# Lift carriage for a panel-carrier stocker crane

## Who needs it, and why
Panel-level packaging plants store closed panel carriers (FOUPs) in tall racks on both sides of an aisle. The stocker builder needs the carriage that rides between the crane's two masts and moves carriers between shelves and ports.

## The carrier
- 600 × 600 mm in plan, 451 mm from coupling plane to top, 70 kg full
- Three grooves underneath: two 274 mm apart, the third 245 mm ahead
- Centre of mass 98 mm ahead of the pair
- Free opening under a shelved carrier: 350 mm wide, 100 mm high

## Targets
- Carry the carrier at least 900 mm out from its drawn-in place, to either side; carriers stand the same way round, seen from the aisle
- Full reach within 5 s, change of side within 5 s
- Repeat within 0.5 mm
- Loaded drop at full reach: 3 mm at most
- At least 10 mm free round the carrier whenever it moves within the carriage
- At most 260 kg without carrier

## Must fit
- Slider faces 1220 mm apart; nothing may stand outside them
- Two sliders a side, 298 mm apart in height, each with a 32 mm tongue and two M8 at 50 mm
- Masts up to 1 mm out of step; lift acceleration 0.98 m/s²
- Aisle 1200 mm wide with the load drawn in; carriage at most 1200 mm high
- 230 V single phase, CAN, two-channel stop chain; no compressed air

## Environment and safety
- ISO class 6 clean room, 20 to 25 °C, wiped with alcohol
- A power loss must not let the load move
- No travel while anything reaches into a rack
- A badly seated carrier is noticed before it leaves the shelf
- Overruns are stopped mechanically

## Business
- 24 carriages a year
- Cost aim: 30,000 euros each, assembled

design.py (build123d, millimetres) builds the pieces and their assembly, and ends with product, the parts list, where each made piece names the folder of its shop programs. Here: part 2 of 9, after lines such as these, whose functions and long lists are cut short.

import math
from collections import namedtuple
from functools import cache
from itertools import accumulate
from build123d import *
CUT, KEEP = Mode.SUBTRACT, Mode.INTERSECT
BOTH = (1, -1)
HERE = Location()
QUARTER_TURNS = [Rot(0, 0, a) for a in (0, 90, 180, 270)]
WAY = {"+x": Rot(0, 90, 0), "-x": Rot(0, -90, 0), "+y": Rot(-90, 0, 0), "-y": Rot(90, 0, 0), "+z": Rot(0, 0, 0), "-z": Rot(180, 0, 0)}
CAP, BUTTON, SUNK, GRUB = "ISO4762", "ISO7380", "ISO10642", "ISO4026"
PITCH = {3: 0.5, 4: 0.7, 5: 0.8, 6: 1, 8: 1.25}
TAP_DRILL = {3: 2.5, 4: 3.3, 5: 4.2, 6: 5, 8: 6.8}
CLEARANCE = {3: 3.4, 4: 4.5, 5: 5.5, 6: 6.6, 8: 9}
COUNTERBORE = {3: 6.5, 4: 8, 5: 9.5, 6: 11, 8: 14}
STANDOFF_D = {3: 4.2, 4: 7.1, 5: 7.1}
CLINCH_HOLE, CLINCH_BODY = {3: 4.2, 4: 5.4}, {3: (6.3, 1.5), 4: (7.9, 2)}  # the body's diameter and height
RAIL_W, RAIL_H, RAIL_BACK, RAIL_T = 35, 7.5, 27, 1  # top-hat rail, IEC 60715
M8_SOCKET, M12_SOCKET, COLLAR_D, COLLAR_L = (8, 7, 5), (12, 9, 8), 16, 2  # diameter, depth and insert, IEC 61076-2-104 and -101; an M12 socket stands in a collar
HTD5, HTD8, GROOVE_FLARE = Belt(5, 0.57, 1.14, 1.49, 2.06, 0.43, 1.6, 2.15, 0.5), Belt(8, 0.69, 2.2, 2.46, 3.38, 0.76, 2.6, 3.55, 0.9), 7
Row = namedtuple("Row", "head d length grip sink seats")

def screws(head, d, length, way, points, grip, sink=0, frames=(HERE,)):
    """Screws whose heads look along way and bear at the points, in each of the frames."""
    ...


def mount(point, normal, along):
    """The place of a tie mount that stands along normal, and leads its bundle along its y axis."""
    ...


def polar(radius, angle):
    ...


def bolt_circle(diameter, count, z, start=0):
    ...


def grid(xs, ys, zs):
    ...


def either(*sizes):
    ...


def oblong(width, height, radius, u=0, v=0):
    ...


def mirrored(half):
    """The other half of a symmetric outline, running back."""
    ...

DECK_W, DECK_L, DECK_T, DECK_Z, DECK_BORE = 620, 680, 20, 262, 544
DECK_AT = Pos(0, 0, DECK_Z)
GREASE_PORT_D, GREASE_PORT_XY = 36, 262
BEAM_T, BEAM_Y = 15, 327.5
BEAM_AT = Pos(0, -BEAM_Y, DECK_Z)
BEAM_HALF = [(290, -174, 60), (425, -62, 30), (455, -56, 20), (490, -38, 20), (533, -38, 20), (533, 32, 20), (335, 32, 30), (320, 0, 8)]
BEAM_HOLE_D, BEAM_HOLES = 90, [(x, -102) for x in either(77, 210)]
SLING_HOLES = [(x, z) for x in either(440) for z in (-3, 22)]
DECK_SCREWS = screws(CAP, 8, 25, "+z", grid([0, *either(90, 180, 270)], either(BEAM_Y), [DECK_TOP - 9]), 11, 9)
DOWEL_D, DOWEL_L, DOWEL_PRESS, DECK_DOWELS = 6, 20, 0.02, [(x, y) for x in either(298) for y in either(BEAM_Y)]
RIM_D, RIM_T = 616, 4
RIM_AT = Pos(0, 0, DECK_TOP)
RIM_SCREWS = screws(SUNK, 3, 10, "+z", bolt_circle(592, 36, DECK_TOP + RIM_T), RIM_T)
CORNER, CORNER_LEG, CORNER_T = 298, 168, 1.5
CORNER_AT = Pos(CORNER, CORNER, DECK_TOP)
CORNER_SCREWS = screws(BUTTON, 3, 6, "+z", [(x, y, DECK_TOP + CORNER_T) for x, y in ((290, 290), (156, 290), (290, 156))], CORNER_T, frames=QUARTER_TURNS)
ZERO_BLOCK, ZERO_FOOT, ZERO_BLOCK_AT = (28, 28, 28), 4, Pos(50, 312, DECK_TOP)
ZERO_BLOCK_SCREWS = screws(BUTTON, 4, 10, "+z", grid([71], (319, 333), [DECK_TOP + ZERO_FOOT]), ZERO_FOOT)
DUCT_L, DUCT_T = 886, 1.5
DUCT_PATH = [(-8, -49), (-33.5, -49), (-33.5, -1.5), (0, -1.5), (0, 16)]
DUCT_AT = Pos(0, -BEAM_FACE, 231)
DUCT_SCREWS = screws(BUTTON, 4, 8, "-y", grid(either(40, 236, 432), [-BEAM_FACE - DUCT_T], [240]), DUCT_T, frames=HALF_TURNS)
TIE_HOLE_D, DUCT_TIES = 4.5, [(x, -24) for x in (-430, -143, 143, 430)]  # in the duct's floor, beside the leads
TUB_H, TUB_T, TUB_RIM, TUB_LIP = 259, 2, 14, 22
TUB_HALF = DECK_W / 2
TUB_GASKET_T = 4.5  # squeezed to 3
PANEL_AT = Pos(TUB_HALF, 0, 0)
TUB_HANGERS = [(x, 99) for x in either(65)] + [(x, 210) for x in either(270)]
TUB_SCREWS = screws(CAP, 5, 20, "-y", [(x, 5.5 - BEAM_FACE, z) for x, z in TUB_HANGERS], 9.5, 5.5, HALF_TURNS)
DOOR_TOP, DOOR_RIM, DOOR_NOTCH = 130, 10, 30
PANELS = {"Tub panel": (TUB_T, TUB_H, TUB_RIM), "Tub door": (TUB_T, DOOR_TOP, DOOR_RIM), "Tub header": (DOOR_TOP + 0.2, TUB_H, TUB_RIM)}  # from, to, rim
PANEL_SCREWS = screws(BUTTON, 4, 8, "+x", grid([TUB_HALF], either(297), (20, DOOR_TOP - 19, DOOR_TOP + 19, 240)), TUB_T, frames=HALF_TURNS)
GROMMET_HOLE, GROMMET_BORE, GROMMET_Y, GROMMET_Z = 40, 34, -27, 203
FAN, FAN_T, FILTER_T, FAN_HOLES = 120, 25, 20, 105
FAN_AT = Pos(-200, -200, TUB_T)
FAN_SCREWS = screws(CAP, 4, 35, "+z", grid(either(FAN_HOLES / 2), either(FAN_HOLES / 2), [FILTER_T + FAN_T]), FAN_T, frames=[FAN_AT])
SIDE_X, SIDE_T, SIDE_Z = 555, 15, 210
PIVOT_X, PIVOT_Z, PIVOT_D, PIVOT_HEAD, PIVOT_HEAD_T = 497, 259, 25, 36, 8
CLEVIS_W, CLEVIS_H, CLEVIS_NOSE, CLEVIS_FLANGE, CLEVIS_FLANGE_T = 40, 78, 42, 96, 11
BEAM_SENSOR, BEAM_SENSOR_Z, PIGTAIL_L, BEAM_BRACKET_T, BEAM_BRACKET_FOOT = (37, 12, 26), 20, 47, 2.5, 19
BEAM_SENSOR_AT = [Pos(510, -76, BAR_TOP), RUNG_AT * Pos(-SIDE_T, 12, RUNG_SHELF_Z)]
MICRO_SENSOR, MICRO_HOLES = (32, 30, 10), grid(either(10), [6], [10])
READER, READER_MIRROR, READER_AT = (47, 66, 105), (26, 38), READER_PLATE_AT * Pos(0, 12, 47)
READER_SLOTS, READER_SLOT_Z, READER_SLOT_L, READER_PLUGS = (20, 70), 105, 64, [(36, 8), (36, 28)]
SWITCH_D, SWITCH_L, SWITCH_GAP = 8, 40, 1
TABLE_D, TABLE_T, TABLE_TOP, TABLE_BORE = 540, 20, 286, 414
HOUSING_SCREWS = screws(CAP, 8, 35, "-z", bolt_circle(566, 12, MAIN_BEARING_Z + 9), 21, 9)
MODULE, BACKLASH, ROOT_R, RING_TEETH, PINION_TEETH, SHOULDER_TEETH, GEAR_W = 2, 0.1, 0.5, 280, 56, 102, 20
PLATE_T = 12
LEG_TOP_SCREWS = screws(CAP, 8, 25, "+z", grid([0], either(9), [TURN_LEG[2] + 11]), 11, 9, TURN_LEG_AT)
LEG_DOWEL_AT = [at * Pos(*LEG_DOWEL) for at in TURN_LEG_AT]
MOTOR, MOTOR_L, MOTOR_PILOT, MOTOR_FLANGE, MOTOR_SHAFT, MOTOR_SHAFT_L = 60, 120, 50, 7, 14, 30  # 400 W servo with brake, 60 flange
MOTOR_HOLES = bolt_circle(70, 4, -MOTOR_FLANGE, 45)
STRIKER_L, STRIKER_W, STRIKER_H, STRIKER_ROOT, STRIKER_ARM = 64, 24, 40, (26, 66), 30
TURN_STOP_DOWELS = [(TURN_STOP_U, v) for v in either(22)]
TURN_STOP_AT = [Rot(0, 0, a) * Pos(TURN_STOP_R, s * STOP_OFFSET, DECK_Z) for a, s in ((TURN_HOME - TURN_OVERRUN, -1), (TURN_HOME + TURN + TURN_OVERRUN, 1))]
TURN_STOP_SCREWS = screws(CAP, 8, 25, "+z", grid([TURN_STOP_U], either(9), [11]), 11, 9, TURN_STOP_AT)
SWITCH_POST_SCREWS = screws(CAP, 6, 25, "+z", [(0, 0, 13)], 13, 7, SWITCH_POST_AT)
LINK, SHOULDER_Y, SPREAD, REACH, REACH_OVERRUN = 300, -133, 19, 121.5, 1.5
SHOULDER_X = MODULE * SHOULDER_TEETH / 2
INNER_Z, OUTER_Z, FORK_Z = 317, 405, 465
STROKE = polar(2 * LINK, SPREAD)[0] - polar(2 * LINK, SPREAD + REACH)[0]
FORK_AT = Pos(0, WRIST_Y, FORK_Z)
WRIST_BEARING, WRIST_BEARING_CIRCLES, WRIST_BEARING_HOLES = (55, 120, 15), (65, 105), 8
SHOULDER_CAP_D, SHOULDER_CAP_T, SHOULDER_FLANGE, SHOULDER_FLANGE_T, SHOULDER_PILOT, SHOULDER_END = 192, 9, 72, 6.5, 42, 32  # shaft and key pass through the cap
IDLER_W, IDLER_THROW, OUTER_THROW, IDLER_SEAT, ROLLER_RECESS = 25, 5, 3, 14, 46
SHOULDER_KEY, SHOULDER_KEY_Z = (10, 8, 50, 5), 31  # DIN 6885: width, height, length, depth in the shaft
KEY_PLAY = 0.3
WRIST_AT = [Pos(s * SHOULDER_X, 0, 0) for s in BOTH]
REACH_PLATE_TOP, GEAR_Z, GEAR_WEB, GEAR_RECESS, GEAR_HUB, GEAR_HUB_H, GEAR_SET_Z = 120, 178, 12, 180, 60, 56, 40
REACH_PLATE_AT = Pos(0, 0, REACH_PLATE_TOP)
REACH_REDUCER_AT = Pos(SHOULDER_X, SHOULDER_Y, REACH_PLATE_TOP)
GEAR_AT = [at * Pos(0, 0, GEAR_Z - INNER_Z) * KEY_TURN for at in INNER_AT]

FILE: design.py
GEAR_SET_SCREWS = [screws(GRUB, 6, 12, "+x", [(SHOULDER_END / 2 - SHOULDER_KEY[3] + SHOULDER_KEY[1] + 12, 0, GEAR_SET_Z)], 0, frames=[at]) for at in GEAR_AT]  # on the key
# The right gear stands on the reducer's output, the left one on the striker's hub, which runs on a post. The shafts pass only torque to the arms.
GEAR_POST_FLANGE, GEAR_POST_T, GEAR_POST_NECK, GEAR_POST_PILOT, GEAR_POST_SPIGOT, GEAR_POST_BORE = 70, 10, 48, 36, 8, 25
GEAR_POST_AT = Pos(-SHOULDER_X, SHOULDER_Y, REACH_PLATE_TOP)
GEAR_POST_SCREWS = screws(CAP, 6, 20, "-z", bolt_circle(58, 6, -PLATE_T), PLATE_T, frames=[GEAR_POST_AT])
HUB_H, HUB_RELIEF = 41, (60, 2)
GEAR_BEARING_Z = GEAR_Z - HUB_H - REACH_PLATE_TOP
MOTOR_TEETH, INPUT_TEETH, MOTOR_BELT_W, MOTOR_BELT_SPAN, MOTOR_PULLEY_H, MOTOR_PULLEY_Z = 24, 36, 15, 148, 17, 15
MOTOR_BELT_AT = REACH_REDUCER_AT * Pos(0, 0, -MOTOR_PULLEY_Z - MOTOR_PULLEY_H / 2)
MOTOR_IDLER = (38, 82)  # its throw lies along the belt, whose path can be set from 448.3 to 452.9
MOTOR_IDLER_AT = REACH_REDUCER_AT * Pos(*MOTOR_IDLER, -PLATE_T - IDLER_SEAT) * Rot(0, 0, 90)
MOTOR_IDLER_SCREW = screws(CAP, 6, 25, "+z", [(IDLER_THROW, 0, IDLER_SEAT + PLATE_T)], PLATE_T, frames=[MOTOR_IDLER_AT])
REACH_MOTOR_AT = REACH_REDUCER_AT * Pos(0, MOTOR_BELT_SPAN, 0) * WAY["-z"]
REACH_CASE_AT = REACH_MOTOR_AT * Rot(0, 0, 90)  # its sockets look to the open rear of the plate
REACH_MOTOR_SCREWS = screws(CAP, 5, 16, "-z", MOTOR_HOLES, MOTOR_FLANGE, frames=[REACH_MOTOR_AT])
REACH_STRIKER_L, REACH_STRIKER_ANGLE, REACH_STOP_R, REACH_STOP_W, STOP_T = 126, 72, 96, 40, 30
# Over its last 10 degrees the arm covers the home switch and may run at 25 degrees a second; if it is faster there, the drive is cut and the brake closes.
# Unbraked at full speed it has 21 J: a buffer takes them in 7 with 5.9 kN, which pulls each inner belt with 2390 N, and the fork stops 36 past its place.
BUFFER_D, BUFFER_L, REACH_RISE = 34, 30, 35
# The limit switches lie bare at the ends of the range. Each is clamped in its slot between two nuts, and set to trip 1 degree past the end.
REACH_SWITCH_R, REACH_LIMIT, REACH_HOME, SWITCH_SLOT = 120, 7.7, 4, (16.5, 8.5)
REACH_STRIKER_AT = GEAR_AT[1] * Rot(0, 0, REACH_STRIKER_ANGLE)
REACH_DIAL = REACH_STRIKER_AT * Pos(0, 0, REACH_PLATE_TOP - GEAR_Z)
BUFFER_OFFSET = STRIKER_W / 2 + BUFFER_L + STOP_T / 2
REACH_STOP_AT = [REACH_DIAL * Rot(0, 0, a) * Pos(REACH_STOP_R, s * BUFFER_OFFSET, 0) for a, s in ((-REACH - REACH_OVERRUN, -1), (REACH_OVERRUN, 1))]
REACH_STOP_SCREWS = screws(CAP, 8, 25, "-z", grid(either(12), [0], [-PLATE_T]), PLATE_T, frames=REACH_STOP_AT)
REACH_SWITCH_OUT = GEAR_BEARING_Z - SWITCH_GAP
REACH_SWITCH_AT = [REACH_DIAL * Rot(0, 0, a) * Pos(REACH_SWITCH_R, 0, 0) for a in (REACH_LIMIT, REACH_HOME - REACH, -REACH - REACH_LIMIT)]
REACH_HOME_AT, REACH_LIMIT_AT = REACH_SWITCH_AT[1], REACH_SWITCH_AT[::2]

# ---------------------------------------------------------------- cable tray
TRAY_W, TRAY_H, TRAY_T, TRAY_Z, TRAY_Y, TRAY_OPEN = 40, 20, 2.5, 421, (-222, 519), 32
TRAY_AT = Pos(0, 0, TRAY_Z)
TRAY_RISE, FOOT_T, TRAY_FEET = TRAY_Z - TABLE_TOP, 8, (-242, 63, 188)
FRONT_STAND_W, FRONT_STAND_BEAM, FRONT_STAND_HOLES = 30, 20, [(x, z) for x in either(10) for z in (72, 103)]
FRONT_STAND = [(-254, 0), (-214, 0), (-214, TRAY_RISE - FRONT_STAND_BEAM, 8), (80, TRAY_RISE - FRONT_STAND_BEAM, 8), (80, FOOT_T, 6), (52, FOOT_T), (52, 0), (92, 0),
               (92, TRAY_RISE - 4, 6), (116, TRAY_RISE - 4), (116, TRAY_RISE), (-226, TRAY_RISE), (-226, FOOT_T, 6), (-254, FOOT_T)]
REAR_STAND_AT = Pos(0, 204, TABLE_TOP)
REAR_STAND = [(-26, 0), (12, 0), (12, TRAY_RISE - 22, 30), (130, TRAY_RISE - 4), (130, TRAY_RISE), (0, TRAY_RISE), (0, FOOT_T, 6), (-26, FOOT_T)]
TRAY_STAND_SCREWS = screws(CAP, 5, 16, "+z", grid(either(9), TRAY_FEET, [TABLE_TOP + FOOT_T]), FOOT_T)
LINER_T, LINER_H, LINER_Y, LINER_PLAY = 4, 8, (-194, 440), 1
LINER_AT = TRAY_AT * Pos(0, 0, TRAY_T)
TRAY_SCREWS = screws(SUNK, 3, 12, "+z", grid(either(8.5), (-170, -50, 70, 215, 270), [LINER_T]), LINER_T + TRAY_T, frames=[LINER_AT])
BACK_STOP_T = 1.5
BACK_STOP_AT = Pos(0, TRAY_Y[1] + 2 * BACK_STOP_T, TRAY_Z)
BACK_STOP_SIDE = [(0, 0), (0, 176), (-15, 176), (-15, 52), (-42, 22), (-42, 0)]
BACK_STOP_SCREWS = [screws(BUTTON, 3, 8, way, grid([s * (TRAY_W / 2 + BACK_STOP_T)], (-32, -13), [12]), BACK_STOP_T + TRAY_T, frames=[BACK_STOP_AT]) for s, way in ((1, "+x"), (-1, "-x"))]
PAIR_D, PAIRS, CABLE_CLAMP, CLAMP_HOLES = 5, 5, (44, 10, 8), 36  # the flat cable has five screened pairs, ten conductors
FLAT_LOW = TRAY_Z + TRAY_T + LINER_T + PAIR_D / 2
# The trunk is the flat cable's round tail, from the splice to the hub under the table
TRUNK_D, TRUNK_HOLE_D, TRUNK_HOLE_Y, TRUNK_GROOVE, TRUNK_GROOVE_DEPTH, TRUNK_BEND_ROOM = 5.4, 20, 106, 10, 12, (53, 18)
TRUNK_Z, TRUNK_GROOVE_END = TRAY_Z - TRUNK_GROOVE_DEPTH / 2, max(y for y, *_ in FRONT_STAND) + TRUNK_GROOVE
SPLICE_Y, TRAY_TAB = -208, (TRAY_Y[0], TRAY_Y[0] + TRAY_OPEN - 3)
SPLICE_L, SPLICE_HEAD, SPLICE_FOOT, SPLICE_POCKET, SPLICE_CLAMP_H = 24, (29, 11), (18, 16.5), (20, 26, 15), 14  # widths and heights
SPLICE_AT, CLAMP_NIP = TRAY_AT * Pos(0, SPLICE_Y, TRAY_T), 0.3
SPLICE_CLAMP_SCREWS = screws(BUTTON, 3, 25, "+z", grid(either(CLAMP_HOLES / 2), [0], [SPLICE_CLAMP_H]), SPLICE_CLAMP_H + TRAY_T, frames=[SPLICE_AT])
# Over the last 4 of the fork's way home, the dog's blade stands in the slot of the end sensor. Only then may the table turn and the crane travel.
DOG_T, DOG_W, DOG_X, DOG_H, DOG_BLADE, DOG_AT = 3, 30, 200, 46, (25, 12), Pos(0, 462, TRAY_Z)
DOG_SCREWS = screws(BUTTON, 3, 10, "+z", grid(either(8), [0], [TRAY_T]), TRAY_T + DOG_T, frames=[DOG_AT])

# ---------------------------------------------------------------- wrist and fork, from the point under the fork midway between the wrists
FORK_W, FORK_H, FORK_BASE, TINE_W, TINE_H, FORK_TIP, TIP_RISE = 296, 40, 15, 18, 31, -765, 11
FORK_EDGE, TINE_X = FORK_W / 2, (FORK_W - TINE_W) / 2
WRIST_FRONT, WRIST_BACK, WRIST_W, WRIST_TOP, WRIST_WALL, WRIST_FLOOR, WRIST_LID_T = -130, 124, 434, 63, 12, 10, 2
WRIST_SIDE = [(146, WRIST_FRONT), (WRIST_W / 2, -52), (WRIST_W / 2, 80)]
CARRIER_Y, CARRIER_T, CARRIER_WINDOW = (-635, -320), 12, (244, 248, 20)
FORK_HALF = [(196, 70, 10), (196, -75), (FORK_EDGE, -124, 12), (FORK_EDGE, FORK_TIP), (FORK_EDGE - TINE_W, FORK_TIP), (FORK_EDGE - TINE_W, -345, 12), (122, -330),
             (122, -300, 20), (116, -280, 20), (116, -194, 60), (56, -134, 60)]
TIP_TAPER = [(FORK_TIP, TIP_RISE), (FORK_TIP + 20, TIP_RISE), (CARRIER_Y[0], 0)]
WIRE_GROOVE, WIRE_GROOVE_X, WIRE_HOLE = 7, 131, 8
WRIST_HOUSING_AT = Pos(0, 0, FORK_BASE)
WRIST_WINDOW, WRIST_WINDOW_DEPTH, WRIST_WINDOW_AT, WRIST_SPARE_X = (86, 21, 3), 3, (78, 33), 129
WRIST_NOTCH, WRIST_SIDE_HOLE = (98, 20, 2, 5), (-35, 10)  # a notch under the lid in each slanted face: its outline, depth and height
WRIST_SCREWS = screws(CAP, 5, 40, "+z", bolt_circle(WRIST_BEARING_CIRCLES[0], WRIST_BEARING_HOLES, FORK_BASE + WRIST_FLOOR), 29, frames=WRIST_AT)
HOUSING_FORK_SCREWS = screws(CAP, 6, 20, "+z", grid(either(30, 75, 120), [-111], [FORK_BASE + WRIST_FLOOR]), WRIST_FLOOR)
WRIST_LID_AT = [Pos(0, 0, WRIST_TOP + WRIST_LID_T / 2) * Rot(0, a, 0) for a in (0, 180)]
LID_TOP = WRIST_TOP + WRIST_LID_T
WRIST_LID_SCREWS = screws(BUTTON, 3, 8, "+z", [(s * x, y, LID_TOP) for x, y in ((40, -123), (120, -123), (210, -35), (210, 38), (62, 114)) for s in BOTH], WRIST_LID_T)
PORT_COVER, PORT_AT = (1.5, 34, 40), Pos(WRIST_W / 2, 58, 38)
PORT_SCREWS = screws(BUTTON, 3, 6, "+x", grid([1.5], either(9), [-13]), 1.5, frames=[PORT_AT])
END_SENSOR_AT = Pos(DOG_X, 71, FORK_BASE) * Rot(0, 180, 0)
END_SENSOR_HOLE = (200, 53)
END_SENSOR_SCREWS = screws(BUTTON, 3, 16, "+z", MICRO_HOLES, 10, frames=[END_SENSOR_AT])
HUB, HUB_AT = (32, 110, 22), Pos(0, -20, FORK_BASE + WRIST_FLOOR)
HUB_PORT_Y, HUB_PORT_Z, HUB_SEATS = (-33, 0, 33), 10, grid([0], either(48), [5])
HUB_PORTS = [Pos(s * HUB[0] / 2, y, HUB_PORT_Z) * WAY[way] for s, way in ((1, "+x"), (-1, "-x")) for y in HUB_PORT_Y]
HUB_INLET = (Pos(0, -HUB[1] / 2 - 7, 17.5) * WAY["-y"], "Micro-Fit 2x5", 16.1, 7.1, 6)  # the flat cable's socket
HUB_SCREWS = screws(CAP, 4, 12, "+z", HUB_SEATS, 5, 17, [HUB_AT])
CARRIER_AT = Pos(0, sum(CARRIER_Y) / 2, TINE_H)
CARRIER_TOP, CARRIER_SPARES = TINE_H + CARRIER_T, [(x, -327) for x in (0, *either(73))]
CARRIER_SCREWS = screws(CAP, 5, 16, "+z", grid(either(TINE_X), (-335, -475, -626), [CARRIER_TOP - 5.5]), CARRIER_T - 5.5, 5.5)
PIN_X, PIN_Y, PIN_AHEAD = 137, -377, 245  # three-groove kinematic coupling of the panel carrier
PIN_D, PIN_COLLAR, PIN_COLLAR_H, PIN_H, PIN_CROWN, PIN_SPIGOT, PIN_SPIGOT_L = 12, 20, 16, 24, 5.5, 10, 4
PIN_AT = [Pos(x, y, CARRIER_TOP) for x, y in ((PIN_X, PIN_Y), (-PIN_X, PIN_Y), (0, PIN_Y - PIN_AHEAD))]
PIN_SCREWS = screws(SUNK, 5, 16, "-z", [(0, 0, -CARRIER_T)], CARRIER_T - PIN_SPIGOT_L, frames=PIN_AT)
PAYLOAD_KG, PAYLOAD_AT = 70, FORK_AT * Pos(0, PIN_Y - 0.4 * PIN_AHEAD, CARRIER_TOP + PIN_H)
SEAT_SENSOR, SEAT_DEPTH = (20, 32, 8), 5
SEAT_SENSOR_AT = [Pos(x, -341, CARRIER_TOP - SEAT_DEPTH) for x in either(103)]
SEAT_SCREWS = screws(CAP, 3, 10, "+z", grid([0], either(11), [4]), 4, 4, SEAT_SENSOR_AT)
PAD_L, PAD_T = 55, 11
PAD_AT = [Pos(x, FORK_TIP, TINE_H) for x in either(TINE_X)]
PAD_SCREWS = screws(CAP, 4, 12, "+z", grid([0], (9, 46), [6]), 6, 5, PAD_AT)
TIP_PLATE, TIP_PLATE_T, TIP_PLATE_AT = (72, 105, 14), 2, Pos(FORK_EDGE - TINE_W, FORK_TIP, 17)
TIP_PLATE_SCREWS = screws(BUTTON, 3, 8, "-x", grid([-TIP_PLATE_T], (22, 95), [9]), TIP_PLATE_T, frames=[TIP_PLATE_AT])
TINE_HOLES = [(-733, 20), (-654, 16), (-610, 11), (-465, 11)]
TAG_READER, TAG_READER_AT = (42, 72, 21), TIP_PLATE_AT * Pos(-47, 68, TIP_PLATE_T)
TAG_SCREWS = screws(BUTTON, 4, 8, "-z", grid([0], either(26), [-TIP_PLATE_T]), TIP_PLATE_T, frames=[TAG_READER_AT])
TIP_FLAG, TIP_FLAG_AT = [(0, 0), (0, 18), (-36, 18, 2), (-36, -9, 2), (-14, -9, 2), (-14, 0)], Pos(FORK_EDGE, FORK_TIP, TIP_RISE)
FLAG_T = 1.5
TIP_FLAG_SCREWS = screws(BUTTON, 3, 6, "-z", grid((-13, -5), [13], [-FLAG_T]), FLAG_T, frames=[TIP_FLAG_AT])
CENTRE_FLAG, CENTRE_FLAG_AT = (22, 227), Pos(0, -90, 0)
CENTRE_FLAG_SCREWS = screws(BUTTON, 4, 8, "-z", grid([0], (-100, -125), [-FLAG_T]), FLAG_T)
TARGETS = {"large": (32, 10, 52, -175), "small": (27, 4, 14, -270)}  # across flats, height, length under the head, y
TARGET_THREAD, TARGET_STUD, TARGET_STEM, TARGET_RELIEF = 8, 12, 6, 2.65  # M8, relief to DIN 76
TARGET_AT = {size: [Pos(s * FORK_EDGE, y, FORK_H / 2) * WAY[way] for s, way in ((1, "+x"), (-1, "-x"))] for size, (*_, y) in TARGETS.items()}
TARGET_SEATS = Row(CAP, TARGET_THREAD, TARGET_STUD, 0, 0, TARGET_AT["large"] + TARGET_AT["small"])
MAST_W, MAST_T, MAST_Z, MAST_BLOCK_L, MAST_BLOCK_Z = 60, 6, (69, 313), 23, (41, 116)
MAST_BLOCK_AT, MAST_AT = Pos(0, WRIST_FRONT, MAST_BLOCK_Z[0]), Pos(0, WRIST_FRONT - MAST_BLOCK_L, MAST_Z[0])
MAST_FACE = WRIST_FRONT - MAST_BLOCK_L - MAST_T
MAST_LEG, MAST_SIDE_HOLES = (34, 18, 27), [(-10, -15), (-10, 57)]
MAST_BLOCK_SCREWS = screws(CAP, 5, 25, "-y", grid(either(20), [WRIST_FRONT - 17], [52]), 17, 6)
MAST_SCREWS = screws(BUTTON, 4, 12, "-y", grid(either(15), [MAST_FACE], (80, 104)), MAST_T)
MAST_CAP, MAST_CAP_T, MAST_CAP_AT = (36, 55), 2, Pos(0, MAST_FACE, MAST_Z[1] + 2)
MAST_CAP_SCREWS = screws(BUTTON, 4, 8, "-y", grid(either(15), [MAST_FACE - MAST_CAP_T], [290]), MAST_CAP_T)
BRIDGE_W, BRIDGE_T, BRIDGE_NOSE, BRIDGE_FOOT = 44, 2, 40, 22
BRIDGE_AT = Pos(0, 0, LID_TOP)
BRIDGE_TOP = MAST_BLOCK_Z[1] + BRIDGE_T
BRIDGE_FOOT_SCREWS = screws(BUTTON, 3, 10, "+z", grid(either(28), [117], [LID_TOP + BRIDGE_T]), BRIDGE_T + WRIST_LID_T)
BRIDGE_TOP_SCREWS = screws(BUTTON, 3, 8, "+z", grid(either(17), [-146], [BRIDGE_TOP]), BRIDGE_T)
BRIDGE_CLAMP_AT = [Pos(0, y, BRIDGE_TOP) for y in (-54, -2, 50)]
BRIDGE_CLAMP_SCREWS = screws(BUTTON, 3, 16, "+z", grid(either(CLAMP_HOLES / 2), [0], [CABLE_CLAMP[2]]), CABLE_CLAMP[2] + BRIDGE_T, frames=BRIDGE_CLAMP_AT)
CABLE_SLOT, CABLE_SLOT_Y, CABLE_PORT, CABLE_PORT_Z, MAST_CHANNEL = (28, 40, 3), -125, (28, 16, 3), 48, (30, 30, 9.5)
FLAT_HIGH, FLAT_DROP_Y = FORK_Z + BRIDGE_TOP + PAIR_D / 2, WRIST_FRONT - 10
FLAT_R, LOOP_ROOM = (FLAT_HIGH - FLAT_LOW) / 2, 22  # the loop stays clear of the back stop when the arm runs into its buffer
FLAT_BEND_Y = TRAY_Y[1] - round(STROKE / 2 + FLAT_R) - LOOP_ROOM  # where the loop begins with the fork out

# ---------------------------------------------------------------- control box, from its lower inner edge
BOX, BOX_T, BOX_AT = (190, 544, 118), 2, Pos(TUB_HALF, 0, 168)
BOX_END = BOX[1] / 2
BOX_SCREWS = screws(BUTTON, 5, 12, "+x", grid([BOX_T], either(110, 250), [104]), BOX_T)
BACKING, BACKING_AT = (2, 44, 32), [Pos(BOX_T, y, 77) for y in either(158)]
HEADER_SCREWS = screws(BUTTON, 4, 10, "+x", [(BACKING[0], 0, 0)], BACKING[0] + BOX_T, frames=BACKING_AT)
BOX_CORNER, BOX_CORNER_Z = 13, (6, 112)  # an angle is welded into each corner
BOX_CORNER_AT = [Pos(x, s * (BOX_END - BOX_T), BOX_CORNER_Z[0]) * turn for (x, s), turn in zip(((BOX_T, -1), (BOX[0] - BOX_T, -1), (BOX[0] - BOX_T, 1), (BOX_T, 1)), QUARTER_TURNS)]
# A fan under the floor draws 15 m3/h in by both end walls, over drive and supply, and out through a filter: 60 W warm it by 12 K.
BOX_FAN, BOX_FILTER_T, BOX_FAN_HOLES, BOX_FAN_AT, BOX_FAN_LEAD = 80, 10, 71.5, Pos(70, -30, 0), (33, -46)
BOX_FAN_SCREWS = screws(CAP, 4, 40, "-z", grid(either(BOX_FAN_HOLES / 2), either(BOX_FAN_HOLES / 2), [-FAN_T - BOX_FILTER_T]), FAN_T + BOX_FILTER_T, frames=[BOX_FAN_AT])
BOX_VENT, BOX_VENTS, CHASSIS_VENT = (50, 3), [(22 + 7 * k, 50) for k in range(13)], oblong(132, 40, 7, -1, -30)
BOX_RIM, BOX_RIM_SCREW, BOX_LID_T, BOX_LID_EAVES = 16, 11, 5, 4  # a hand that leans on the lid with 250 N sags it by 5.5, half way to the switchgear
BOX_INNER_RIM, BOX_LID_AT = 200, Pos(0, 0, BOX[2])  # the inner wall's rim stops short of the punch that folds the end walls
BOX_LID_POINTS = grid((13, BOX[0] - 13), either(BOX_END - BOX_RIM_SCREW), [BOX_LID_T]) + grid([BOX_RIM_SCREW], either(87), [BOX_LID_T])
BOX_LID_SCREWS = screws(BUTTON, 3, 10, "+z", BOX_LID_POINTS, BOX_LID_T, frames=[BOX_LID_AT])
CHASSIS, CHASSIS_AT, CHASSIS_SHIFT = (170, 510, 4), Pos(BOX[0] / 2, 0, 8), 7  # it comes down beside the inner rim, and then slides under it
CHASSIS_TOP = CHASSIS_AT.position.Z + CHASSIS[2]
CHASSIS_FEET = [(x, y) for x in (20, 170) for y in (-249, -30, 249)]
CHASSIS_SCREWS = screws(BUTTON, 4, 10, "+z", [(*p, CHASSIS_TOP) for p in CHASSIS_FEET], CHASSIS[2])
DRIVE, DRIVE_AT = (168, 170, 60), Pos(BOX[0] / 2, -150, CHASSIS_TOP)
DRIVE_SCREWS = screws(BUTTON, 4, 8, "+z", grid(either(62), either(91), [3]), 3, frames=[DRIVE_AT])
BOX_RAIL_L, BOX_RAIL_AT = 256, Pos(67, -5, CHASSIS_TOP)
BOX_RAIL_SCREWS = screws(BUTTON, 4, 5, "+z", grid([0], (18, 128, 238), [RAIL_T]), RAIL_T, frames=[BOX_RAIL_AT])
SWITCHGEAR = {  # across the rail, along it, and high
    "Remote IO": (90, 60, 70), "Safety relay": (90, 22.5, 95), "Power supply": (90, 36, 91), "Contactor": (60, 45, 75), "Mains filter": (80, 22.5, 70),
    "Breaker": (85, 36, 75), "Terminal block": (50, 30, 60)}
SWITCHGEAR_AT = {piece: BOX_RAIL_AT * Pos(0, y, 0) for piece, y in zip(SWITCHGEAR, accumulate((size[1] for size in SWITCHGEAR.values()), initial=3))}
TERMINALS = {  # push-in terminals for one ferrule each: the tiers of the outer and of the inner end, from the top down; _ is a place left blank
    "Remote IO": (["U24 U0 H2 L2 _ I10 24V 0V", "_ _ _ _ _ H1 L1 G1"], []),
    "Safety relay": (["33 34 S33 S34", "Y32 _ A1 A2", "S11 S12 S21 S22"], ["13 14 23 24"]),
    "Power supply": (["P1 P2 P3 P4 P5", "M1 M2 M3 M4 M5"], ["_ _ _ L N PE"]),
    "Contactor": (["A1 A2 21 22 _ _ _", "_ _ _ 1 3"], ["2 4 _ _ _"]),
    "Mains filter": (["L3 N3 PE"], ["_ L1 N1", "L2 N2 _"]),
    "Breaker": (["1 3"], ["2 4"]),
    "Terminal block": (["1 2 3 4 5"], ["6 7 8 9 10"])}
TERMINAL_D, TERMINAL_DROP, TERMINAL_TIER, TERMINAL_DEPTH = 4.2, 14, 12, 8
# The cables from the tub fan out between the drive's end and the remote IO's flank, to M12 sockets at (x, z) that are staggered for the fingers.
DRIVE_END, IO_FLANK = DRIVE_AT.position.Y + DRIVE[1] / 2, SWITCHGEAR_AT["Remote IO"].position.Y
DRIVE_TOP, IO_TOP = CHASSIS_TOP + DRIVE[2], CHASSIS_TOP + SWITCHGEAR["Remote IO"][2]
DRIVE_SOCKETS = {name: Pos(x, DRIVE_END + COLLAR_L, z) * WAY["+y"] for name, x, z in (
    ("turn encoder", 110, 62), ("reach encoder", 128, 22), ("turn power", 138, 54), ("reach power", 166, 36))}
IO_SOCKETS = {name: Pos(x, IO_FLANK - COLLAR_L, z) * WAY["-y"] for name, x, z in (("tub", 82, 66), ("table", 96, 24))}
FAN_OUT_AT, M12_BOOT = Pos(27, GROMMET_Y - 2, 43), (24, 7)  # an angled plug's cable leaves so far from its socket's mouth and axis
HEADERS = {  # the mouths of their other sockets: place, plug, and the opening's length, width and depth
    "Servo drive": {"mains": (Pos(21, DRIVE_END, 63) * WAY["+y"], "pluggable 5.08 3", 15.5, 15.2, 8), "control": (Pos(127, -85, DRIVE_TOP), "pluggable 3.81 5", 20, 11.2, 6),
                    "torque off": (Pos(24, -85, DRIVE_TOP), "pluggable 3.81 4", 16.2, 11.2, 6)},
    "Remote IO": {"rear": (Pos(82, 42, IO_TOP) * Rot(0, 0, 90), "Micro-Fit 2x6", 19.1, 7.1, 6), "front": (Pos(82, 14, IO_TOP) * Rot(0, 0, 90), "Micro-Fit 2x5", 16.1, 7.1, 6),
                  "fan": (Pos(45, 8, IO_TOP), "JST XH 2", 7.5, 5.9, 5)}}
BOARD, BOARD_R, BOARD_AT = (66, 150, 1.6), 2, Pos(146, 85, CHASSIS_TOP + 6)
BOARD_SCREWS = screws(BUTTON, 3, 6, "+z", grid(either(28), (0, *either(70)), [BOARD[2]]), BOARD[2], frames=[BOARD_AT])
SOCKETS = ["reader", "camera", "amplifiers", "shelf", "shelf", "lift", "beam", "hold-down", "hold-down"]  # on each half of the board, from its middle outward

SOCKET_X, SOCKET_Y, SOCKET_PITCH, OUTLET_XY, FEED_XY, FEED_PITCH = -14, 8, 7, (27, 41), (18, 0), 3.96  # pin 1 of the sockets; the middle of an outlet; the 24 V pin
EARTH_D, EARTH_L, EARTH_AT = 5, 16, Pos(155, 234, CHASSIS_TOP)
WASHER_D, WASHER_HOLE, LUG_T, LOCK_WASHER_T, EARTH_NUT_H = 10, 5.3, 0.8, 0.6, 4.7  # each stud takes one ring lug, on a spot that is free of paint
BOX_EARTH_AT = Pos(56, BOX_END - BOX_T, 95) * WAY["-y"] * Rot(0, 0, 180)
# The deck's earth stud holds nothing else: it stands free in a hole of the box's wall, locked by one nut, and its lug lies between that and a second.
DECK_EARTH_AT, DECK_EARTH_HOLE, DECK_EARTH_OUT = Pos(0, 190, 101) * WAY["+x"], 12, 12.5
DECK_EARTH_STUD = screws(GRUB, EARTH_D, 25, "+z", [(0, 0, DECK_EARTH_OUT)], DECK_EARTH_OUT, frames=[DECK_EARTH_AT])
DECK_LUG_AT = DECK_EARTH_AT * Pos(0, 0, EARTH_NUT_H) * Rot(0, 0, 90)
TUB_EARTH_AT, STRAP_LUG_AT = Pos(-285, -110, TUB_T) * Rot(0, 0, -90), Pos(-285, -215, DECK_Z) * Rot(0, 0, 90) * WAY["-z"]  # in the tub's coordinates
STRAP_SCREW = screws(BUTTON, 5, 10, "+z", [(0, 0, LUG_T + LOCK_WASHER_T)], LUG_T + LOCK_WASHER_T, frames=[STRAP_LUG_AT])
INLETS = {"Power inlet": (20, Pos(120, 232, 0) * WAY["-z"]), "Bus inlet": (16, Pos(140, 190, 0) * WAY["-z"])}
INLET_TAIL, ENTRY_D, ENTRY_X, ENTRY_Z = 14, 32, 150, 79
STAY_T, STAY_AT = 3, Pos(BOX[0], BOX_END, 0)
STAY = [(-36, 0), (0, 0), (18, 14, 20), (52, 25), (52, 44, 3), (-36, 44)]
STAY_SCREWS = screws(BUTTON, 3, 8, "+y", grid([BOX[0] - 20], [BOX_END + STAY_T], (12, 32)), STAY_T)

# ---------------------------------------------------------------- cables
Cable = namedtuple("Cable", "kind d")
MOTOR_CABLE, ENCODER_CABLE = Cable("6x0.5 screened robot cable 600 V", 7.2), Cable("6x0.14 screened twisted-pair robot cable", 5)
TABLE_CABLE, TUB_CABLE = Cable("10x0.14 screened twisted-pair robot cable", 5.9), Cable("6x0.14 screened cable", 5)
TRUNK, FLAT_PAIR = Cable("8x0.14 screened twisted-pair cable grey", TRUNK_D), Cable("2x0.5 screened robot cable PTFE white", PAIR_D)
SENSOR_LEAD, FINE_LEAD, SLAVE_LEAD = Cable("3x0.14 cable grey", 3.5), Cable("3x0.14 cable grey", 3), Cable("1x0.14 cable grey", 2.4)
DATA_LEAD, TWIN_LEAD, FIBRE = Cable("4x0.14 twisted-pair cable grey", 3.9), Cable("2x0.14 cable grey", 3.5), Cable("plastic fibre black", 2.2)
# Three robot cables cross the turn joint. They hang in a free loop from a clamp on the tub's header to one on the turn axis, touch nothing on the way,
# and lie untwisted with the table half way round.
BUNDLE_CLAMP, WALL_CLAMP, BUNDLE_CLAMP_HOLES, BUNDLE_CLAMP_SINK, BUNDLE_STANDOFF = (60, 44, 16, 13), (60, 28, 16, 17.5), 48, 4, 8  # width, height, length, bore
AXIS_CLAMP_AT = Rot(0, 0, -5) * Pos(0, 0, 204)
WALL_CLAMP_AT = Pos(TUB_HALF - TUB_T - WALL_CLAMP[1] / 2, GROMMET_Y, 148) * Rot(0, 0, -90)  # the reach drive passes it by 9
WALL_CLAMP_SCREWS = screws(CAP, 4, 25, "-y", grid(either(BUNDLE_CLAMP_HOLES / 2), [BUNDLE_CLAMP_SINK - WALL_CLAMP[1] / 2], [0]),
                           WALL_CLAMP[1] - BUNDLE_CLAMP_SINK - BUNDLE_STANDOFF + TUB_T, BUNDLE_CLAMP_SINK, [WALL_CLAMP_AT])
CLAMP_POST_T, CLAMP_POST_AT = 10, AXIS_CLAMP_AT * Pos(0, BUNDLE_CLAMP[1] / 2, -BUNDLE_CLAMP[2] / 2)
CLAMP_POST_H, CLAMP_POST_ARCH = TABLE_TOP - TABLE_T - CLAMP_POST_AT.position.Z, (38, 20, 5.5)
AXIS_CLAMP_SCREWS = screws(CAP, 4, 50, "+y", grid(either(BUNDLE_CLAMP_HOLES / 2), [CLAMP_POST_T], [BUNDLE_CLAMP[2] / 2]), CLAMP_POST_T + BUNDLE_CLAMP[1] / 2, frames=[CLAMP_POST_AT])
CLAMP_POST_SCREWS = screws(CAP, 5, 60, "-z", grid(either(9), [CLAMP_POST_T / 2], [CLAMP_POST_ARCH[1]]), CLAMP_POST_H - CLAMP_POST_ARCH[1], frames=[CLAMP_POST_AT])
TABLE_SADDLE_AT = [mount((x, y, TABLE_TOP - TABLE_T), (0, 0, -1), (x, y)) for x, y in ((97, 0), (-66, 27))]  # for the reach motor's cables, and the hub's
PLATE_SADDLE_AT = REACH_PLATE_AT * Pos(-95, -88, -PLATE_T) * WAY["-z"]
# One hub on the reach plate gathers the table's signals, and one on the tub's floor those of the tub.
TABLE_HUB_AT, TUB_HUB_AT = REACH_PLATE_AT * Pos(-92, 46) * Rot(0, 0, -90), Pos(215, -150, BUNDLE_STANDOFF) * Rot(0, 0, 90)
TABLE_HUB_SCREWS, TUB_HUB_SCREWS = (screws(CAP, 4, 12, "+z", HUB_SEATS, 5, 17, [at]) for at in (TABLE_HUB_AT, TUB_HUB_AT))
HUB_HOME, HUB_ONWARD = (Pos(0, y, HUB[2] + COLLAR_L) for y in either(20))  # its M12 sockets
TUB_BASE_AT = [mount((-255, TUB_HALF - TUB_T, 90), (0, -1, 0), (0, 0, -1))] + [
    mount((x, y, TUB_T), (0, 0, 1), along) for x, y, along in ((-225, 241, (1, -2)), (-130, 51, (1, -2)), (-25, -85, (1, 0)), (140, -85, (1, 0)), (255, -240, (-1, 0)))]
TRUNK_BASE_AT = mount((0, FRONT_STAND[7][0], TABLE_TOP + 55), (0, 1, 0), (0, 0, -1))
TINE_BASE_AT = [mount((FORK_EDGE - TINE_W, y, 20), (-1, 0, 0), (0, 1, 0)) for y in (-590, -485, -380)]
WRIST_BASE_AT = [mount((x, y, FORK_BASE + WRIST_FLOOR), (0, 0, 1), along) for x, y, along in ((108, -68, (-1, 1)), (-108, -68, (1, 1)), (160, END_SENSOR_HOLE[1], (-1, 0)))]
CLEVIS_BASE_AT = {s: mount((SIDE_X - CLEVIS_FLANGE_T, s * (BEAM_Y - 35), PIVOT_Z), (-1, 0, 0), (0, 0, -1)) for s in BOTH}
LIFT_BASE_AT = [mount((SIDE_X, y, z), (-1, 0, 0), along) for y, z, along in ((145, 365, (0, 4, -3)), (240, 329, (0, 1, 0)))]
BOX_BASE_AT = {s: [mount((BOX[0] - BOX_T, y, 98), (-1, 0, 0), (0, -s, 0)) for y in ys] for s, ys in ((1, [198]), (-1, [-198, -30]))}
MAINS_BASE_AT = SWITCHGEAR_AT["Remote IO"] * mount((-SWITCHGEAR["Remote IO"][0] / 2, 20, 51), (-1, 0, 0), (0, -1, 0))  # holds the drive's mains above the cables from the tub
ENTRY_BORE, LEAD_BUSH = 13, (TWIN_LEAD.d, 6, 9)  # the bush for the box fan's lead: bore, hole and flange
# Angled cable sockets: their thread and its depth, the nut's diameter, their height, the cable's height in them, and the boot's length.
Angled = namedtuple("Angled", "thread depth d height cable boot")
SENSOR_PLUG, READER_PLUG = Angled(8, 6, 10, 12, 7, 22), Angled(12, 9, 15, 19, 12, 30)
SENSOR_PLUG_AT = [at * Pos(BEAM_SENSOR[0] + PIGTAIL_L, -BEAM_SENSOR[1] / 2, BEAM_SENSOR_Z - 5) * WAY["+x"] for at in BEAM_SENSOR_AT[:1]]
READER_PLUG_AT = READER_AT * Pos(*READER_PLUGS[1], -10) * Rot(0, 0, 90) * WAY["-z"]


# ================================================================ features
PLANES = {"x": (Plane.YZ, 1), "y": (Plane.XZ, -1), "z": (Plane.XY, 1)}
AXES = {"x": (1, 0, 0), "y": (0, 1, 0), "z": (0, 0, 1)}


def across(axis, level):
    """The sketch plane across an axis; its coordinates are (y, z), (x, z) or (x, y)."""
    plane, sign = PLANES[axis]
    return plane.offset(sign * level)


def outline(plane, corners):
    """A sketch through corners (u, v), (u, v, radius) or (u, v, chamfer)."""
    with BuildSketch(plane) as sketch:
        Polygon(*[corner[:2] for corner in corners], align=None)
        for u, v, edge in (corner for corner in corners if len(corner) == 3):
            (fillet if edge > 0 else chamfer)(min(sketch.vertices(), key=lambda p: math.hypot(p.X - u, p.Y - v)), abs(edge))
    return sketch.sketch


def slab(axis, start, end, corners, mode=Mode.ADD):
    extrude(outline(across(axis, start), corners), end - start, dir=AXES[axis], mode=mode)


def block(xs, ys, zs, mode=Mode.ADD):
    with Locations((sum(xs) / 2, sum(ys) / 2, sum(zs) / 2)):
        Box(*(abs(b - a) for a, b in (xs, ys, zs)), mode=mode)


def rod(diameter, axis, start, end, spots=((0, 0),), mode=Mode.ADD):
    with BuildSketch(across(axis, start)) as sketch:
        with Locations(*spots):
            Circle(diameter / 2)
    extrude(sketch.sketch, end - start, dir=AXES[axis], mode=mode)


def bore(diameter, axis, start, end, spots=((0, 0),)):
    rod(diameter, axis, start, end, spots, CUT)


def slot(length, width, axis, start, end, spots=((0, 0),), angle=90, mode=CUT):
    with BuildSketch(across(axis, start)) as sketch:
        with Locations(*spots):
            SlotOverall(length, width, rotation=angle)
    extrude(sketch.sketch, end - start, dir=AXES[axis], mode=mode)


def turned(profile, mode=Mode.ADD):
    """A body turned about z from corners (radius, z)."""
    revolve(outline(Plane.XZ, profile), Axis.Z, mode=mode)


def bent(path, thickness):
    """The section of a bent sheet that lies to the left of path. A third number at a corner is its inside radius."""
    usual = thickness if thickness < 3 else thickness + 1
    points = [Vector(*p[:2]) for p in path]
    lefts = [Vector(a.Y - b.Y, b.X - a.X).normalized() for a, b in zip(points, points[1:])]
    near, far = [], []
    for corner, point, before, after in zip(path, points, [lefts[0], *lefts], [*lefts, lefts[-1]]):
        other = point + (before + after) * (thickness / (1 + before.dot(after)))
        radius, turn = corner[2] if len(corner) == 3 else usual, before.cross(after).Z
        radii = [(), ()] if abs(turn) < 1e-6 else [(radius + thickness,), (radius,)][:: 1 if turn > 0 else -1]
        near.append((point.X, point.Y, *radii[0]))
        far.append((other.X, other.Y, *radii[1]))
    return near + far[::-1]


def taut(wheels, level=0):
    """What a taut line encloses, anticlockwise round wheels (x, y, radius); a negative radius presses on it from outside."""
    spans = []
    for (x, y, r), (x2, y2, r2) in zip(wheels, [*wheels[1:], wheels[0]]):
        angle = math.degrees(math.atan2(y2 - y, x2 - x) - math.acos((r - r2) / math.hypot(x2 - x, y2 - y)))
        spans.append((Vector(x, y) + polar(r, angle), Vector(x2, y2) + polar(r2, angle)))
    with BuildSketch(across("z", level)) as sketch:
        with BuildLine():
            for (a, b), (c, _) in zip(spans, [*spans[1:], spans[0]]):
                Line(a, b)
                TangentArc(b, c, tangent=b - a)
        make_face()
    return sketch.sketch


def wrap(wheels, start, end, mode=Mode.ADD):
    extrude(taut(wheels, start), end - start, dir=AXES["z"], mode=mode)


def spur_gear(teeth, start, end, phase=0):
    """Involute teeth of 20 degrees, the first at the angle phase from +x."""
    pitch = MODULE * teeth / 2
    base = pitch * math.cos(math.radians(20))

    def involute(r):
        return math.degrees(math.tan(math.acos(base / r)) - math.acos(base / r))

    half = 90 / teeth - math.degrees(BACKLASH / 2 / pitch) + involute(pitch)
    flank = [(r, half - involute(r)) for r in (pitch - 1.25 * MODULE, pitch, pitch + MODULE)]
    rise, fall, next_rise = ([polar(r, turn + s * a) for r, a in flank] for turn, s in ((0, -1), (0, 1), (360 / teeth, -1)))
    with BuildSketch(mode=Mode.PRIVATE) as tooth:
        with BuildLine():
            Polyline(next_rise[2], polar(2 * pitch, 0), rise[2], fall[2])
            ThreePointArc(*fall)
            Line(fall[0], next_rise[0])
            ThreePointArc(*next_rise)
        make_face()
        fillet(tooth.vertices().sort_by(Axis.X)[:2], ROOT_R)
    rim = tooth.edges().sort_by(SortBy.LENGTH)[:-2]
    extrude(Pos(0, 0, start) * Face(Wire([Rot(0, 0, phase + 360 * k / teeth) * edge for k in range(teeth) for edge in rim])), end - start, dir=AXES["z"])


def pulley_r(belt, teeth):
    return teeth * belt.pitch / (2 * math.pi) - belt.line


def groove_angles(teeth):
    return [360 * (k + 0.5) / teeth for k in range(teeth)]


def groove_side(belt, teeth):
    """One side of a groove on +x: its floor, both ends of its straight flank, and the middle and the end of its tip radius."""
    r, across_flank = pulley_r(belt, teeth), Vector(polar(1, 90 + GROOVE_FLARE))
    centre = Vector(r - belt.depth + belt.groove, 0)
    angle = GROOVE_FLARE + math.degrees(math.asin((centre.dot(across_flank) + belt.groove + belt.tip) / (r - belt.tip)))
    tip = Vector(polar(r - belt.tip, angle))
    return [Vector(r - belt.depth, 0), centre + across_flank * belt.groove, tip - across_flank * belt.tip, tip + polar(belt.tip, -40), Vector(polar(r, angle))]


def toothed_pulley(belt, teeth, end, start=0):
    """A pulley with HTD grooves: a round floor, flared flanks and rounded tips."""
    left = groove_side(belt, teeth)
    right = [Vector(p.X, -p.Y) for p in left]
    with BuildLine(mode=Mode.PRIVATE) as groove:
        ThreePointArc(right[1], left[0], left[1])
        for side in (left, right):
            Line(*side[1:3])
            ThreePointArc(*side[2:])
        ThreePointArc(left[-1], polar(pulley_r(belt, teeth), 180 / teeth), right[-1].rotate(Axis.Z, 360 / teeth))
    extrude(Pos(0, 0, start) * Face(Wire([Rot(0, 0, angle) * edge for angle in groove_angles(teeth) for edge in groove.edges()])), end - start, dir=AXES["z"])


def seats_in(row, place):
    """The row's seats in the coordinates of the piece that stands at place."""
    return [place.inverse() * seat for seat in row.seats]


def spots_in(places, place=HERE):
    """The (x, y) of places in the coordinates of the piece that stands at place."""
    return [tuple((place.inverse() * at).position)[:2] for at in places]


def sink_holes(profile, seats):
    with BuildPart() as tool:
        turned(profile)
    with Locations(*seats):
        add(tool.part, mode=CUT)


def lead_in(diameter, way, points, width=0.5):
    """Chamfers the mouths of bores that open along way at the points."""
    r = diameter / 2
    sink_holes([(0, -width), (r, -width), (r + width, 0), (0, 0)], [Pos(*p) * WAY[way] for p in points])


def clear(row, place=HERE):
    """Clearance holes for a row of screws, with their counterbores or countersinks."""
    r = CLEARANCE[row.d] / 2
    if row.head == SUNK:
        mouth = [(r, r - 1.12 * row.d), (1.12 * row.d, 0), (0, 0)]
    elif row.sink:
        mouth = [(r, 0), (COUNTERBORE[row.d] / 2, 0), (COUNTERBORE[row.d] / 2, row.sink), (0, row.sink)]
    else:
        mouth = [(r, 0), (0, 0)]
    sink_holes([(0, -row.grip - 0.5), (r, -row.grip - 0.5), *mouth], seats_in(row, place))


def tap(row, place=HERE, through=0):
    """Tapped holes for a row of screws: through a wall of that thickness, or blind, with the tap drill's run-on."""
    r, core, top = row.d / 2, TAP_DRILL[row.d] / 2, 1 - row.grip
    if through:
        floor = [(r, -row.grip - through), (0, -row.grip - through)]
    else:
        thread = row.length + math.ceil(1.5 * PITCH[row.d])
        drilled = thread + math.ceil(2 * PITCH[row.d])
        floor = [(r, -thread), (core, -thread), (core, -drilled), (0, -drilled)]
    sink_holes([(0, top), (r, top), *floor], seats_in(row, place))


def round_sockets(size, mouths, collar=0):
    """Sockets of round connectors, each of which opens along its z axis."""
    diameter, depth, insert = size
    if collar:
        with Locations(*mouths):
            Cylinder(COLLAR_D / 2, collar, align=(Align.CENTER, Align.CENTER, Align.MAX))
    sink_holes([(insert / 2, 0), (diameter / 2, 0), (diameter / 2, -depth), (insert / 2, -depth)], mouths)


def header_sockets(headers, place=HERE):
    for mouth, _, length, width, depth in headers:
        with Locations(place.inverse() * mouth):
            Box(length, width, 2 * depth, mode=CUT)


def keyway(key, shaft, start, end):
    """The keyway of a hub, on +x."""
    width, height, _, depth = key
    block((0, shaft / 2 - depth + height + KEY_PLAY), either(width / 2), (start, end), CUT)


def keyseat(key, shaft, z):
    width, _, length, depth = key
    slot(length, width, "x", shaft / 2 - depth, shaft / 2, [(0, z)])


# ================================================================ deck, beams and tub
@cache
def make_deck():
    with BuildPart() as part:
        slab("z", 0, DECK_T, oblong(DECK_W, DECK_L, 3))
        bore(DECK_BORE, "z", 0, DECK_T)
        bore(GREASE_PORT_D, "z", 0, DECK_T, [(x, y) for x in either(GREASE_PORT_XY) for y in either(GREASE_PORT_XY)])
        bore(DOWEL_D, "z", 0, DECK_T, DECK_DOWELS + spots_in(LEG_DOWEL_AT + [at * Pos(spot) for at in TURN_STOP_AT for spot in TURN_STOP_DOWELS]))
        for row in (DECK_SCREWS, LEG_TOP_SCREWS, TURN_STOP_SCREWS, SWITCH_POST_SCREWS):
            clear(row, DECK_AT)
        for row in (RIM_SCREWS, CORNER_SCREWS, ZERO_BLOCK_SCREWS, STRAP_SCREW):
            tap(row, DECK_AT)
        tap(HOUSING_SCREWS, DECK_AT, DECK_T)
        for row in (BOX_SCREWS, DECK_EARTH_STUD):
            tap(row, BOX_AT.inverse() * DECK_AT)
    return part.part


@cache
def make_cross_beam():
    with BuildPart() as part:
        slab("y", *either(BEAM_T / 2), BEAM_HALF + mirrored(BEAM_HALF))
        bore(BEAM_HOLE_D, "y", *either(BEAM_T / 2), BEAM_HOLES)
        bore(6.6, "y", *either(BEAM_T / 2), SLING_HOLES)
        bore(PIVOT_D, "y", *either(BEAM_T / 2), [(x, PIVOT_Z - DECK_Z) for x in either(PIVOT_X)])
        bore(DOWEL_D - DOWEL_PRESS, "z", -DOWEL_L / 2, 0, [(x, 0) for x, y in DECK_DOWELS if y < 0])
        clear(TUB_SCREWS, BEAM_AT)
        tap(DECK_SCREWS, BEAM_AT)
        tap(DUCT_SCREWS, BEAM_AT)
    return part.part


@cache
def make_rim_ring():
    with BuildPart() as part:
        rod(RIM_D, "z", 0, RIM_T)
        bore(DECK_BORE, "z", 0, RIM_T)
        clear(RIM_SCREWS, RIM_AT)
    return part.part


@cache
def make_corner_cover():
    with BuildPart() as part:
        slab("z", 0, CORNER_T, oblong(CORNER_LEG, CORNER_LEG, 3, -CORNER_LEG / 2, -CORNER_LEG / 2))
        bore(RIM_D + 2, "z", 0, CORNER_T, [(-CORNER, -CORNER)])
        clear(CORNER_SCREWS, CORNER_AT)
    return part.part


@cache
def make_zero_block():
    """The turn axis is zeroed by a gauge block between a pin in its bore and the flank of the rear stand."""
    width, length, height = ZERO_BLOCK
    with BuildPart() as part:
        slab("y", 0, length, [(0, 0), (width, 0), (width, ZERO_FOOT), (width / 2, ZERO_FOOT), (width / 2, height), (0, height)])
        bore(6, "y", 0, length, [(width / 4, height / 2)])
        clear(ZERO_BLOCK_SCREWS, ZERO_BLOCK_AT)
    return part.part


@cache
def make_cable_duct():
    with BuildPart() as part:
        slab("x", *either(DUCT_L / 2), bent(DUCT_PATH, DUCT_T))
        bore(TIE_HOLE_D, "z", *(DUCT_PATH[0][1] + z for z in either(DUCT_T)), DUCT_TIES)
        clear(DUCT_SCREWS, DUCT_AT)
    return part.part


@cache
def make_tub():
    """Front, floor and back in one; the lips take the side panels."""
    lip_x = TUB_HALF - TUB_T
    flat_x, fan = lip_x - 2 * TUB_T, FAN_AT.position
    with BuildPart() as part:
        wall = [(TUB_HALF, 0), (TUB_HALF, TUB_H), (TUB_HALF - TUB_RIM, TUB_H)]
        slab("x", *either(flat_x), bent(mirrored(wall) + wall, TUB_T))
        lips = [(lip_x, -TUB_HALF), (lip_x, TUB_LIP - TUB_HALF)]
        for s in BOTH:
            slab("z", 3 * TUB_T, TUB_H - 3 * TUB_T, bent([(s * x, s * y) for x, y in mirrored(lips) + lips], TUB_T))
        sill = [(lip_x, 0), (lip_x, TUB_RIM)]
        slab("y", *either(TUB_HALF - TUB_LIP - 1), bent(mirrored(sill) + sill, TUB_T))
        bore(CLINCH_HOLE[4], "x", *either(lip_x), {(round(seat.position.Y), round(seat.position.Z)) for seat in PANEL_SCREWS.seats})
        bore(STANDOFF_D[5], "y", *either(TUB_HALF), TUB_HANGERS)
        bore(STANDOFF_D[4], "z", 0, TUB_T, spots_in(FAN_SCREWS.seats + TUB_HUB_SCREWS.seats))
        bore(EARTH_D, "z", 0, TUB_T, [tuple(TUB_EARTH_AT.position)[:2]])
        slot(90, 7, "z", 0, TUB_T, [(fan.X + 11 * k, fan.Y) for k in range(-4, 5)])  # exhaust
    return part.part


@cache
def make_tub_panel(piece):
    low, high, rim = PANELS[piece]
    with BuildPart() as part:
        slab("y", *either(TUB_HALF - (TUB_RIM if high == TUB_H else TUB_LIP) - 1), bent([(0, low), (0, high), (-rim, high)], TUB_T))
        block((-TUB_T, 0), either(TUB_HALF - TUB_T), (low, high - 2 * TUB_T))
        if high > GROMMET_Z:
            bore(GROMMET_HOLE, "x", -TUB_T, 0, [(GROMMET_Y, GROMMET_Z)])
        if piece == "Tub door":
            block((-rim, 0), [GROMMET_Y + y for y in either(DOOR_NOTCH / 2)], (high - 2 * TUB_T, high), CUT)  # the cables pass its rim
        if piece == "Tub header":
            bore(CLINCH_HOLE[4], "x", -TUB_T, 0, [tuple((BOX_AT * seat).position)[1:] for seat in HEADER_SCREWS.seats])
            bore(STANDOFF_D[4], "x", -TUB_T, 0, [tuple(seat.position)[1:] for seat in WALL_CLAMP_SCREWS.seats])
        clear(PANEL_SCREWS, PANEL_AT)
    return part.part


@cache
def make_tub_gasket():
    with BuildPart() as part:
        slab("z", -TUB_GASKET_T, 0, oblong(DECK_W, DECK_W, 4))
        slab("z", -TUB_GASKET_T, 0, oblong(DECK_W - 2 * TUB_RIM, DECK_W - 2 * TUB_RIM, 4), CUT)
    return part.part
